Children in their first school years need to see numbers up to twenty as amounts, and to add and take away by hand. Schools and parents want a small counting abacus that stands on the desk in front of one child, beside an open exercise book, and goes back into a shared storage tray. The child moves the beads with one fingertip, and the teacher must be able to read the result from the other side of the desk.

It is used indoors, by damp hands, and is wiped with a damp cloth. Children will also pull at it, and no piece may come free. It is a middle-priced article: buyers accept a fair price for a durable toy, but cost still counts in every choice.

The maker is a small toy works with turning, panel sawing, routing, laser engraving, screen printing, sanding and coating. It buys in plastic mouldings, sheet metal, wire goods, fasteners, cord and packaging.

| Item | Target or limit |
|---|---|
| Range | 0 to 20, in two rows of ten |
| Reading | Any number without counting bead by bead |
| Size, to fit the tray | At most 320 mm long, 50 mm deep, 70 mm high |
| Mass | At most 150 g |
| Gap between counted and waiting beads | At least 100 mm |
| Gap between the rows of beads | At least 6 mm |
| Force to slide a full row | At most 0.2 N, without moving the abacus |
| Desk slope at which beads stay put | At least 5 degrees |
| Safety | EN 71 parts 1 to 3; a 90 N pull on any part that can be gripped frees nothing |
| Volume | 5,000 a year |

**Design reasoning**

**What the child and the pull test ask**

In use the loads are tiny: a fingertip moves a few grams of beads. The pull test governs the structure. I take 90 N in three places: along the frame on an end piece, and across the middle of any rod, whether it carries beads or not. The beads are small parts, so the rods that hold them matter most.

**Reading seven at a glance**

Ten beads of one colour must be counted one by one. A fixed marker at the middle of the rod would stop the beads. So each row has five red beads on the left and five blue on the right: seven is five and two.

The beads are 13.5 mm across, about a child's fingertip, and 12.8 mm long. Ten take 128 mm. With 262 mm between the end pieces, 134 mm stays open. The rows are 21 mm apart, which leaves 7.5 mm between beads.

**Holding two rows without getting in the finger's way**

| Layout | Result at the limits | Verdict |
|---|---|---|
| Rails above and below the beads, in one plane | 34.5 mm of beads, two 11 mm finger gaps and two 8 mm rails make 72.5 mm, over the 70 mm limit | Rejected |
| End blocks on a base board | A 262 x 42 x 8 mm beech board weighs 63 g, against 21 g for two dowels; even with blocks of only 14 mm the total reaches about 163 g. A thinner board is lighter, but leaves even less end grain to glue to the blocks | Rejected |
| End blocks tied by two dowels behind the beads | 62 mm high, about 142 g, open at the front and top | Chosen |

The dowels lie 21 mm behind the wires and 36 mm apart in height. That leaves 11.6 mm between a bead and the nearest dowel. With one dowel, only the thin wires would keep the blocks from twisting about it, and the feet could rock.

Each block is 62 x 42 x 20 mm and stands directly on the desk. Its holes are symmetric about half its height, so the same block, turned over, serves at either end.

**Rods that a child can't bend open**

Wooden rods would need to be about as thick as the dowels. An 8.5 mm bore for them would leave only 2.5 mm of wall in a 13.5 mm bead, and both surfaces would swell in damp. Steel wire of 2.8 mm needs only a 3.4 mm bore and leaves 5 mm of wall.

With 90 N at mid-span and clamped ends, the bending moment is 90 x 262 / 8 = 2,950 Nmm. In a 2.8 mm wire that is 1,370 MPa by bending alone. Soft steel would stay bent at less than half of this. Hard-drawn spring wire takes a set at about 1,200 MPa, but it also pulls taut like a string, which relieves the bending. I estimate 930 to 1,070 MPa, still to be tested.

Even without that relief the wire sags 13.6 mm and draws in about 1.7 mm (2.4 x sag² / span). It has 21.6 mm in its two seats.

**Seating the wires with nothing to see or pick at**

Through holes would leave wire ends within a child's reach. Blind holes hide them. Each hole is 2.6 mm, so the 2.8 mm wire is a drive fit, 10.8 mm deep. At an assumed 10 MPa of pressure and friction of 0.3, some 10 mm of full contact grips with about 260 N. This needs no glue near the beads.

**Sizing the dowels**

The dowels are 7.9 mm in 8 mm sockets, which leaves room for a glue film. Under 90 N across the middle, a clamped dowel sees 2,950 / 48.4 = 61 MPa. If its ends gave way fully to rotation, it would see 122 MPa, about what beech bears. A 5.9 mm dowel would reach 146 MPa even with its ends held rigid, so I don't go that thin.

Along the frame, one glue joint has about 340 mm² of wall. Even if it took all 90 N alone, it would see 0.26 MPa; a sound joint carries several times that.

The sideways pull sets the depth, because it relies on these joints. The dowels sit 16 mm deep, the usual two diameters, in 20 mm blocks. A 14 mm block would hold them only 10 mm deep, and 8 mm is more than half of its thickness. The deeper joints cost about 22 g, 12 mm of length and a second depth setting.

**Holes that set nothing but position**

The dowel sockets are 17 mm deep and the wire holes 11 mm, so the router needs two depth settings. Flat bottoms leave 3 mm of wood behind the sockets; an ordinary 118 degree point on the 8 mm drill would leave only 0.6 mm. The dowels stop 1 mm short of the bottom and the wires 0.2 mm short, so the stop of the assembly press sets the length.

A flute 0.4 mm deep in each socket lets out air and surplus glue. It lies in the end grain, which glues worst, so little strength is lost. A 0.3 mm lead-in helps each rod to enter.

**Beads that slide, and then stay**

The bore has 0.6 mm of play before coating, so lacquer and damp don't make it bind. Small flats at both ends let the beads push each other face to face.

Ten beads weigh 8.4 g. At a friction of 0.3 they slide with 0.025 N and hold on a slope of about 17 degrees. No detent or spring is needed.

**Materials and processes at 5,000 a year**

That means 10,000 each of blocks, dowels and wires, and 100,000 beads. Stock tools cut every piece, so there is no mould to pay for.

| Piece | Count | Material | Process | What it asks of the shape |
|---|---|---|---|---|
| End block | 2 | Beech, grain upright | Crosscut from planed strip; trimmed, eased and drilled on a router; oiled | All holes from one face, stock drill sizes, one 1 mm edge radius |
| Dowel | 2 | Beech | Sawn from sized rod, drum sanded | One diameter throughout |
| Wire | 2 | Hard-drawn spring steel, EN 10270-1 SM | Straightened from coil, cut, chamfered, bright zinc plated | Straight, stock diameter |
| Bead | 10 red, 10 blue | Beech | Drilled, turned and parted from rod; drum sanded and drum coated | One shape for both colours, bore along the grain |

Upright grain keeps the hole spacing in height steady as the air gets damper or drier. There are no catalogue parts. A supplier of wire goods makes the wires to drawing. Strip, rod, glue and coatings are also bought in, the coatings with proof that they meet EN 71-3.

**Building it from one end**

1. Lay one block with its holes upward and press in both wires, each gripped near its lower end so that it can't buckle.
2. Thread five red and five blue beads on each wire.
3. Glue in both dowels.
4. Line up the four rods with a comb, glue the other two sockets and set on the second block. The dowels enter 5.2 mm ahead of the wires.
5. Press to the length stop, feet on a flat plate, and let the glue set.

The comb also steadies the wires. A bare wire buckles at 4π²EI/L² = 360 N, and a tight hole may need that much to press. Held at mid-span, the wire bears over 700 N.

**Check against the brief**

| Target | Verdict |
|---|---|
| 0 to 20, two rows of ten | Met |
| Reading without counting | To be tested, also from across the desk, where a dowel can hide part of a row; groups of five are there for it |
| 320 x 50 x 70 mm | Met: 302 x 42 x 62 mm |
| 150 g | To be weighed: 152 cm³ of beech at 0.72 g/cm³ plus 27 g of wire is 137 g; about 142 g with glue and finish, and beech of 0.77 g/cm³ would reach the limit, so strip and rod must be ordered below that density |
| 100 mm between counted and waiting beads | Met: 134 mm |
| 6 mm between rows | Met: 7.5 mm, and 6.9 mm with the bead play at its worst |
| 0.2 N, abacus stays put | Met by calculation: 0.025 N, while the abacus needs about 0.42 N to slide |
| 5 degree slope | Met by calculation: about 17 degrees at a friction of 0.3 |
| EN 71, 90 N pull | To be tested, above all across the wires and dowels |
| Damp hands, damp cloth | To be tested: the glue must be a water-resistant one, and the 90 N pulls repeated after wetting and drying, which can also loosen the wires' grip |
| 5,000 a year | Suits the processes chosen |
| Middle price | Not costed |

The weak spots are my own trade-offs. The sideways pull on a dowel relies on its glued joints, and a dowel that breaks or comes loose can hurt a child. Before release the frame must pass the 90 N pull across a dowel. I test that pull first. The 3 mm behind the sockets leaves little room for drilling error. And with no rubber feet, a hard sweep of the beads can shift so light a frame.

design.py (build123d, millimetres) builds the pieces and their assembly, and ends with product, the parts list, where each made piece names the folder of its shop programs. Its other words: bodies: what moves as one, the first standing still; joins: how the copies of a body hold; joints: a tree, each at 0 in the pose drawn; stops: copies that meet at the end of a range; order: each copy with the way it comes from, and how far; show: about six seconds of the product at work; yearly: how many are made in a year; spec: the ratings, loads, sizes and flows of such a product.

FILE: design.py
"""Counting frame: two rows of ten wooden beads on steel wires between two beech blocks."""
from build123d import *


LENGTH = 302
PULL = 90  # newtons: the tension test of the toy standard EN 71-1, which must free no bead

# End block; its holes are symmetric about half the height, so it serves both ends
BLOCK_H = 62
BLOCK_W = 42
BLOCK_T = 20
EDGE_R = 1
SOCKET_DEPTH = 17  # blind holes with flat bottoms, for the dowels
WIRE_HOLE_DEPTH = 11  # and for the wires
LEAD_IN = 0.3  # chamfer at the mouth of each hole

# Dowels, of beech rod that comes sanded to size for 8 mm sockets, glued in
SOCKET_D = 8
DOWEL_PITCH = 36
DOWEL_Y = 12.5
GLUE_PLAY = 0.1
GLUE_POCKET = 1  # under each dowel end
VENT_D, VENT_DEPTH = 3, 0.4  # a flute in the socket's wall lets air and surplus glue out
DOWEL_END_R = 0.5  # worn on by drum sanding

# Wires, of stock 2.8 mm hard-drawn steel (EN 10270-1 SM), pressed in: they tie the blocks together
WIRE_D = 2.8
WIRE_PITCH = 21
WIRE_Y = -8.5
WIRE_HOLE_D = 2.6  # a drive fit: the beech gives, and grips as it does a nail
WIRE_ROOM = 0.2  # under each wire end, so that the press's stop sets the span
WIRE_CHAMFER = 0.5

# Beads
BEAD_D = 13.5
BEAD_L = 12.8
BEAD_BORE = 3.4  # runs freely on the wire when lacquered
BEAD_MOUTH_R = 0.2  # worn in by drum sanding
GROUP = 5  # beads of one colour in a row

SPAN = LENGTH - 2 * BLOCK_T
DOWEL_D = SOCKET_D - GLUE_PLAY
DOWEL_L = SPAN + 2 * (SOCKET_DEPTH - GLUE_POCKET)
WIRE_L = SPAN + 2 * (WIRE_HOLE_DEPTH - WIRE_ROOM)
ROW = 2 * GROUP
STROKE = SPAN - ROW * BEAD_L
MID_Z = BLOCK_H / 2

# Hole centres on the block's inner face: (height from the middle, depth)
DOWEL_HOLES = [(side * DOWEL_PITCH / 2, DOWEL_Y) for side in (1, -1)]
WIRE_HOLES = [(side * WIRE_PITCH / 2, WIRE_Y) for side in (1, -1)]
# Each vent lies in the end grain of its socket, on the side that faces the other
VENT_PITCH = DOWEL_PITCH - SOCKET_D - 2 * VENT_DEPTH + VENT_D
VENTS = [(side * VENT_PITCH / 2, DOWEL_Y) for side in (1, -1)]


def make_end_block():
    """Inner face on z = 0, grain along x."""
    with BuildPart() as block:
        with BuildSketch():
            Rectangle(BLOCK_H, BLOCK_W)
        extrude(amount=-BLOCK_T)
        fillet(block.edges(), EDGE_R)
        for holes, d, depth in ((DOWEL_HOLES, SOCKET_D, SOCKET_DEPTH),
                                (WIRE_HOLES, WIRE_HOLE_D, WIRE_HOLE_DEPTH)):
            with Locations(*holes):
                CounterSinkHole(d / 2, d / 2 + LEAD_IN, depth, counter_sink_angle=90)
        with Locations(*VENTS):
            Hole(VENT_D / 2, SOCKET_DEPTH)
    return block.part


def make_dowel():
    with BuildPart() as dowel:
        Cylinder(DOWEL_D / 2, DOWEL_L)
        fillet(dowel.edges().filter_by(GeomType.CIRCLE), DOWEL_END_R)
    return dowel.part


def make_wire():
    with BuildPart() as wire:
        Cylinder(WIRE_D / 2, WIRE_L)
        chamfer(wire.edges().filter_by(GeomType.CIRCLE), WIRE_CHAMFER)
    return wire.part


def make_bead():
    """A ball with a small flat round each mouth, bored along the grain."""
    with BuildPart() as bead:
        with BuildSketch(Plane.XZ) as section:
            Circle(BEAD_D / 2)
            with Locations((BEAD_BORE / 2, 0)):
                Rectangle(BEAD_D, BEAD_L, align=(Align.MIN, Align.CENTER), mode=Mode.INTERSECT)
            fillet(section.vertices().group_by(Axis.X)[0], BEAD_MOUTH_R)
        revolve(axis=Axis.Z)
    return bead.part


def lying(x, y, height):
    """Lays a piece's z along the frame; the height counts from the middle of the blocks."""
    return Location((x, y, MID_Z + height), (0, 90, 0))


def bead_places(first):
    """One colour's beads: the upper row lies at the left block, the lower at the right."""
    return [lying(-SPAN / 2 + shift + (i + 0.5) * BEAD_L, y, height)
            for (height, y), shift in zip(WIRE_HOLES, (0, STROKE))
            for i in range(first, first + GROUP)]


if __name__ == "__main__":
    block, dowel, wire, bead = make_end_block(), make_dowel(), make_wire(), make_bead()
    assembly = Compound(children=[
        Location((-SPAN / 2, 0, MID_Z), (0, 90, 0)) * block,  # End block-1
        Location((SPAN / 2, 0, MID_Z), (0, -90, 0)) * block,  # End block-2
        *[lying(0, y, height) * dowel for height, y in DOWEL_HOLES],  # Dowel
        *[lying(0, y, height) * wire for height, y in WIRE_HOLES],  # Wire
        *[place * bead for place in bead_places(0)],  # Red bead
        *[place * bead for place in bead_places(GROUP)],  # Blue bead
    ])

# The blocks, and the beads of each row, from left to right
BLOCKS = ["End block-1", "End block-2"]
UPPER, LOWER = [[f"{colour} bead-{first + i}" for colour in ("Red", "Blue") for i in range(GROUP)]
                for first in (1, 1 + GROUP)]


def pushed(row, beads, travel):
    """Joint values for these beads of a row, counted from the block that the row lies at."""
    return {f"{row} {n}.slide": travel for n in beads}


# Each bead spins freely, and slides from the bead or block behind it to the one ahead
bodies, joints, stops = {"frame": BLOCKS}, [], []
for row, (height, y), way, copies in zip(("upper", "lower"), WIRE_HOLES, (1, -1), (UPPER, LOWER)):
    line = [BLOCKS[0], *copies, BLOCKS[1]][::way]
    for n in range(1, ROW + 1):
        name = f"{row} {n}"
        x = way * (-SPAN / 2 + (n - 0.5) * BEAD_L)
        bodies[name] = [line[n]]
        joints.append({"name": name, "type": "turn-slide", "on": "frame", "moves": name,
                       "at": [x, y, MID_Z + height], "axis": [way, 0, 0], "range": [0, STROKE],
                       "after": pushed(row, range(ROW, n, -1), STROKE)})
        stops += [{"joint": f"{name}.slide", "at": 0, "between": [line[n], line[n - 1]]},
                  {"joint": f"{name}.slide", "at": STROKE, "between": [line[n], line[n + 1]]}]

product = {
    "name": "Counting frame with twenty beads",
    "yearly": 5000,
    "pieces": {
        "End block": {"folder": "end_block", "material": "beech", "finish": "beech"},
        "Dowel": {"folder": "dowel", "material": "beech", "finish": "beech"},
        "Wire": {"folder": "wire", "material": "spring steel", "finish": "zinc steel"},
        "Red bead": {"folder": "bead", "material": "beech", "finish": "#cd2219 paint"},
        "Blue bead": {"folder": "bead", "material": "beech", "finish": "#2379b9 paint"},
    },
    "bodies": bodies,
    "joins": [[f"{rod}-{n}", end, how] for rod, how in (("Dowel", "glue"), ("Wire", "press"))
              for n in (1, 2) for end in BLOCKS],
    "joints": joints,
    "stops": stops,
    "order": [
        {"put": ["End block-1"]},
        {"put": ["Wire-1", "Wire-2"], "from": [1, 0, 0], "travel": 2 * WIRE_HOLE_DEPTH},
        *[{"put": list(pair), "from": [1, 0, 0], "travel": LENGTH} for pair in zip(UPPER, LOWER)],
        {"put": ["Dowel-1", "Dowel-2"], "from": [1, 0, 0], "travel": 2 * SOCKET_DEPTH},
        # a comb lines up the four rods and steadies the wires while the frame is pressed to length
        {"put": ["End block-2"], "from": [1, 0, 0], "travel": 2 * SOCKET_DEPTH},
    ],
    "show": [
        {"move": pushed("lower", range(1, 11), STROKE), "seconds": 1},
        {"move": pushed("upper", range(8, 11), STROKE), "seconds": 1},
        {"move": pushed("upper", range(4, 8), STROKE), "seconds": 1},
        {"move": pushed("upper", range(1, 4), STROKE), "seconds": 1},
        {"move": pushed("lower", range(1, 6), 0), "seconds": 1},
        {"move": pushed("upper", range(1, 11), 0) | pushed("lower", range(6, 11), 0), "seconds": 1},
    ],
    "spec": {
        "size": [LENGTH, BLOCK_W, BLOCK_H],
        "grams": 142,
        "loads": [{"on": "End block-2", "newtons": PULL, "way": [1, 0, 0]},
                  {"on": "Wire-1", "newtons": PULL, "way": [0, 0, -1]},
                  {"on": "Dowel-1", "newtons": PULL, "way": [0, 0, -1]}],
    },
}
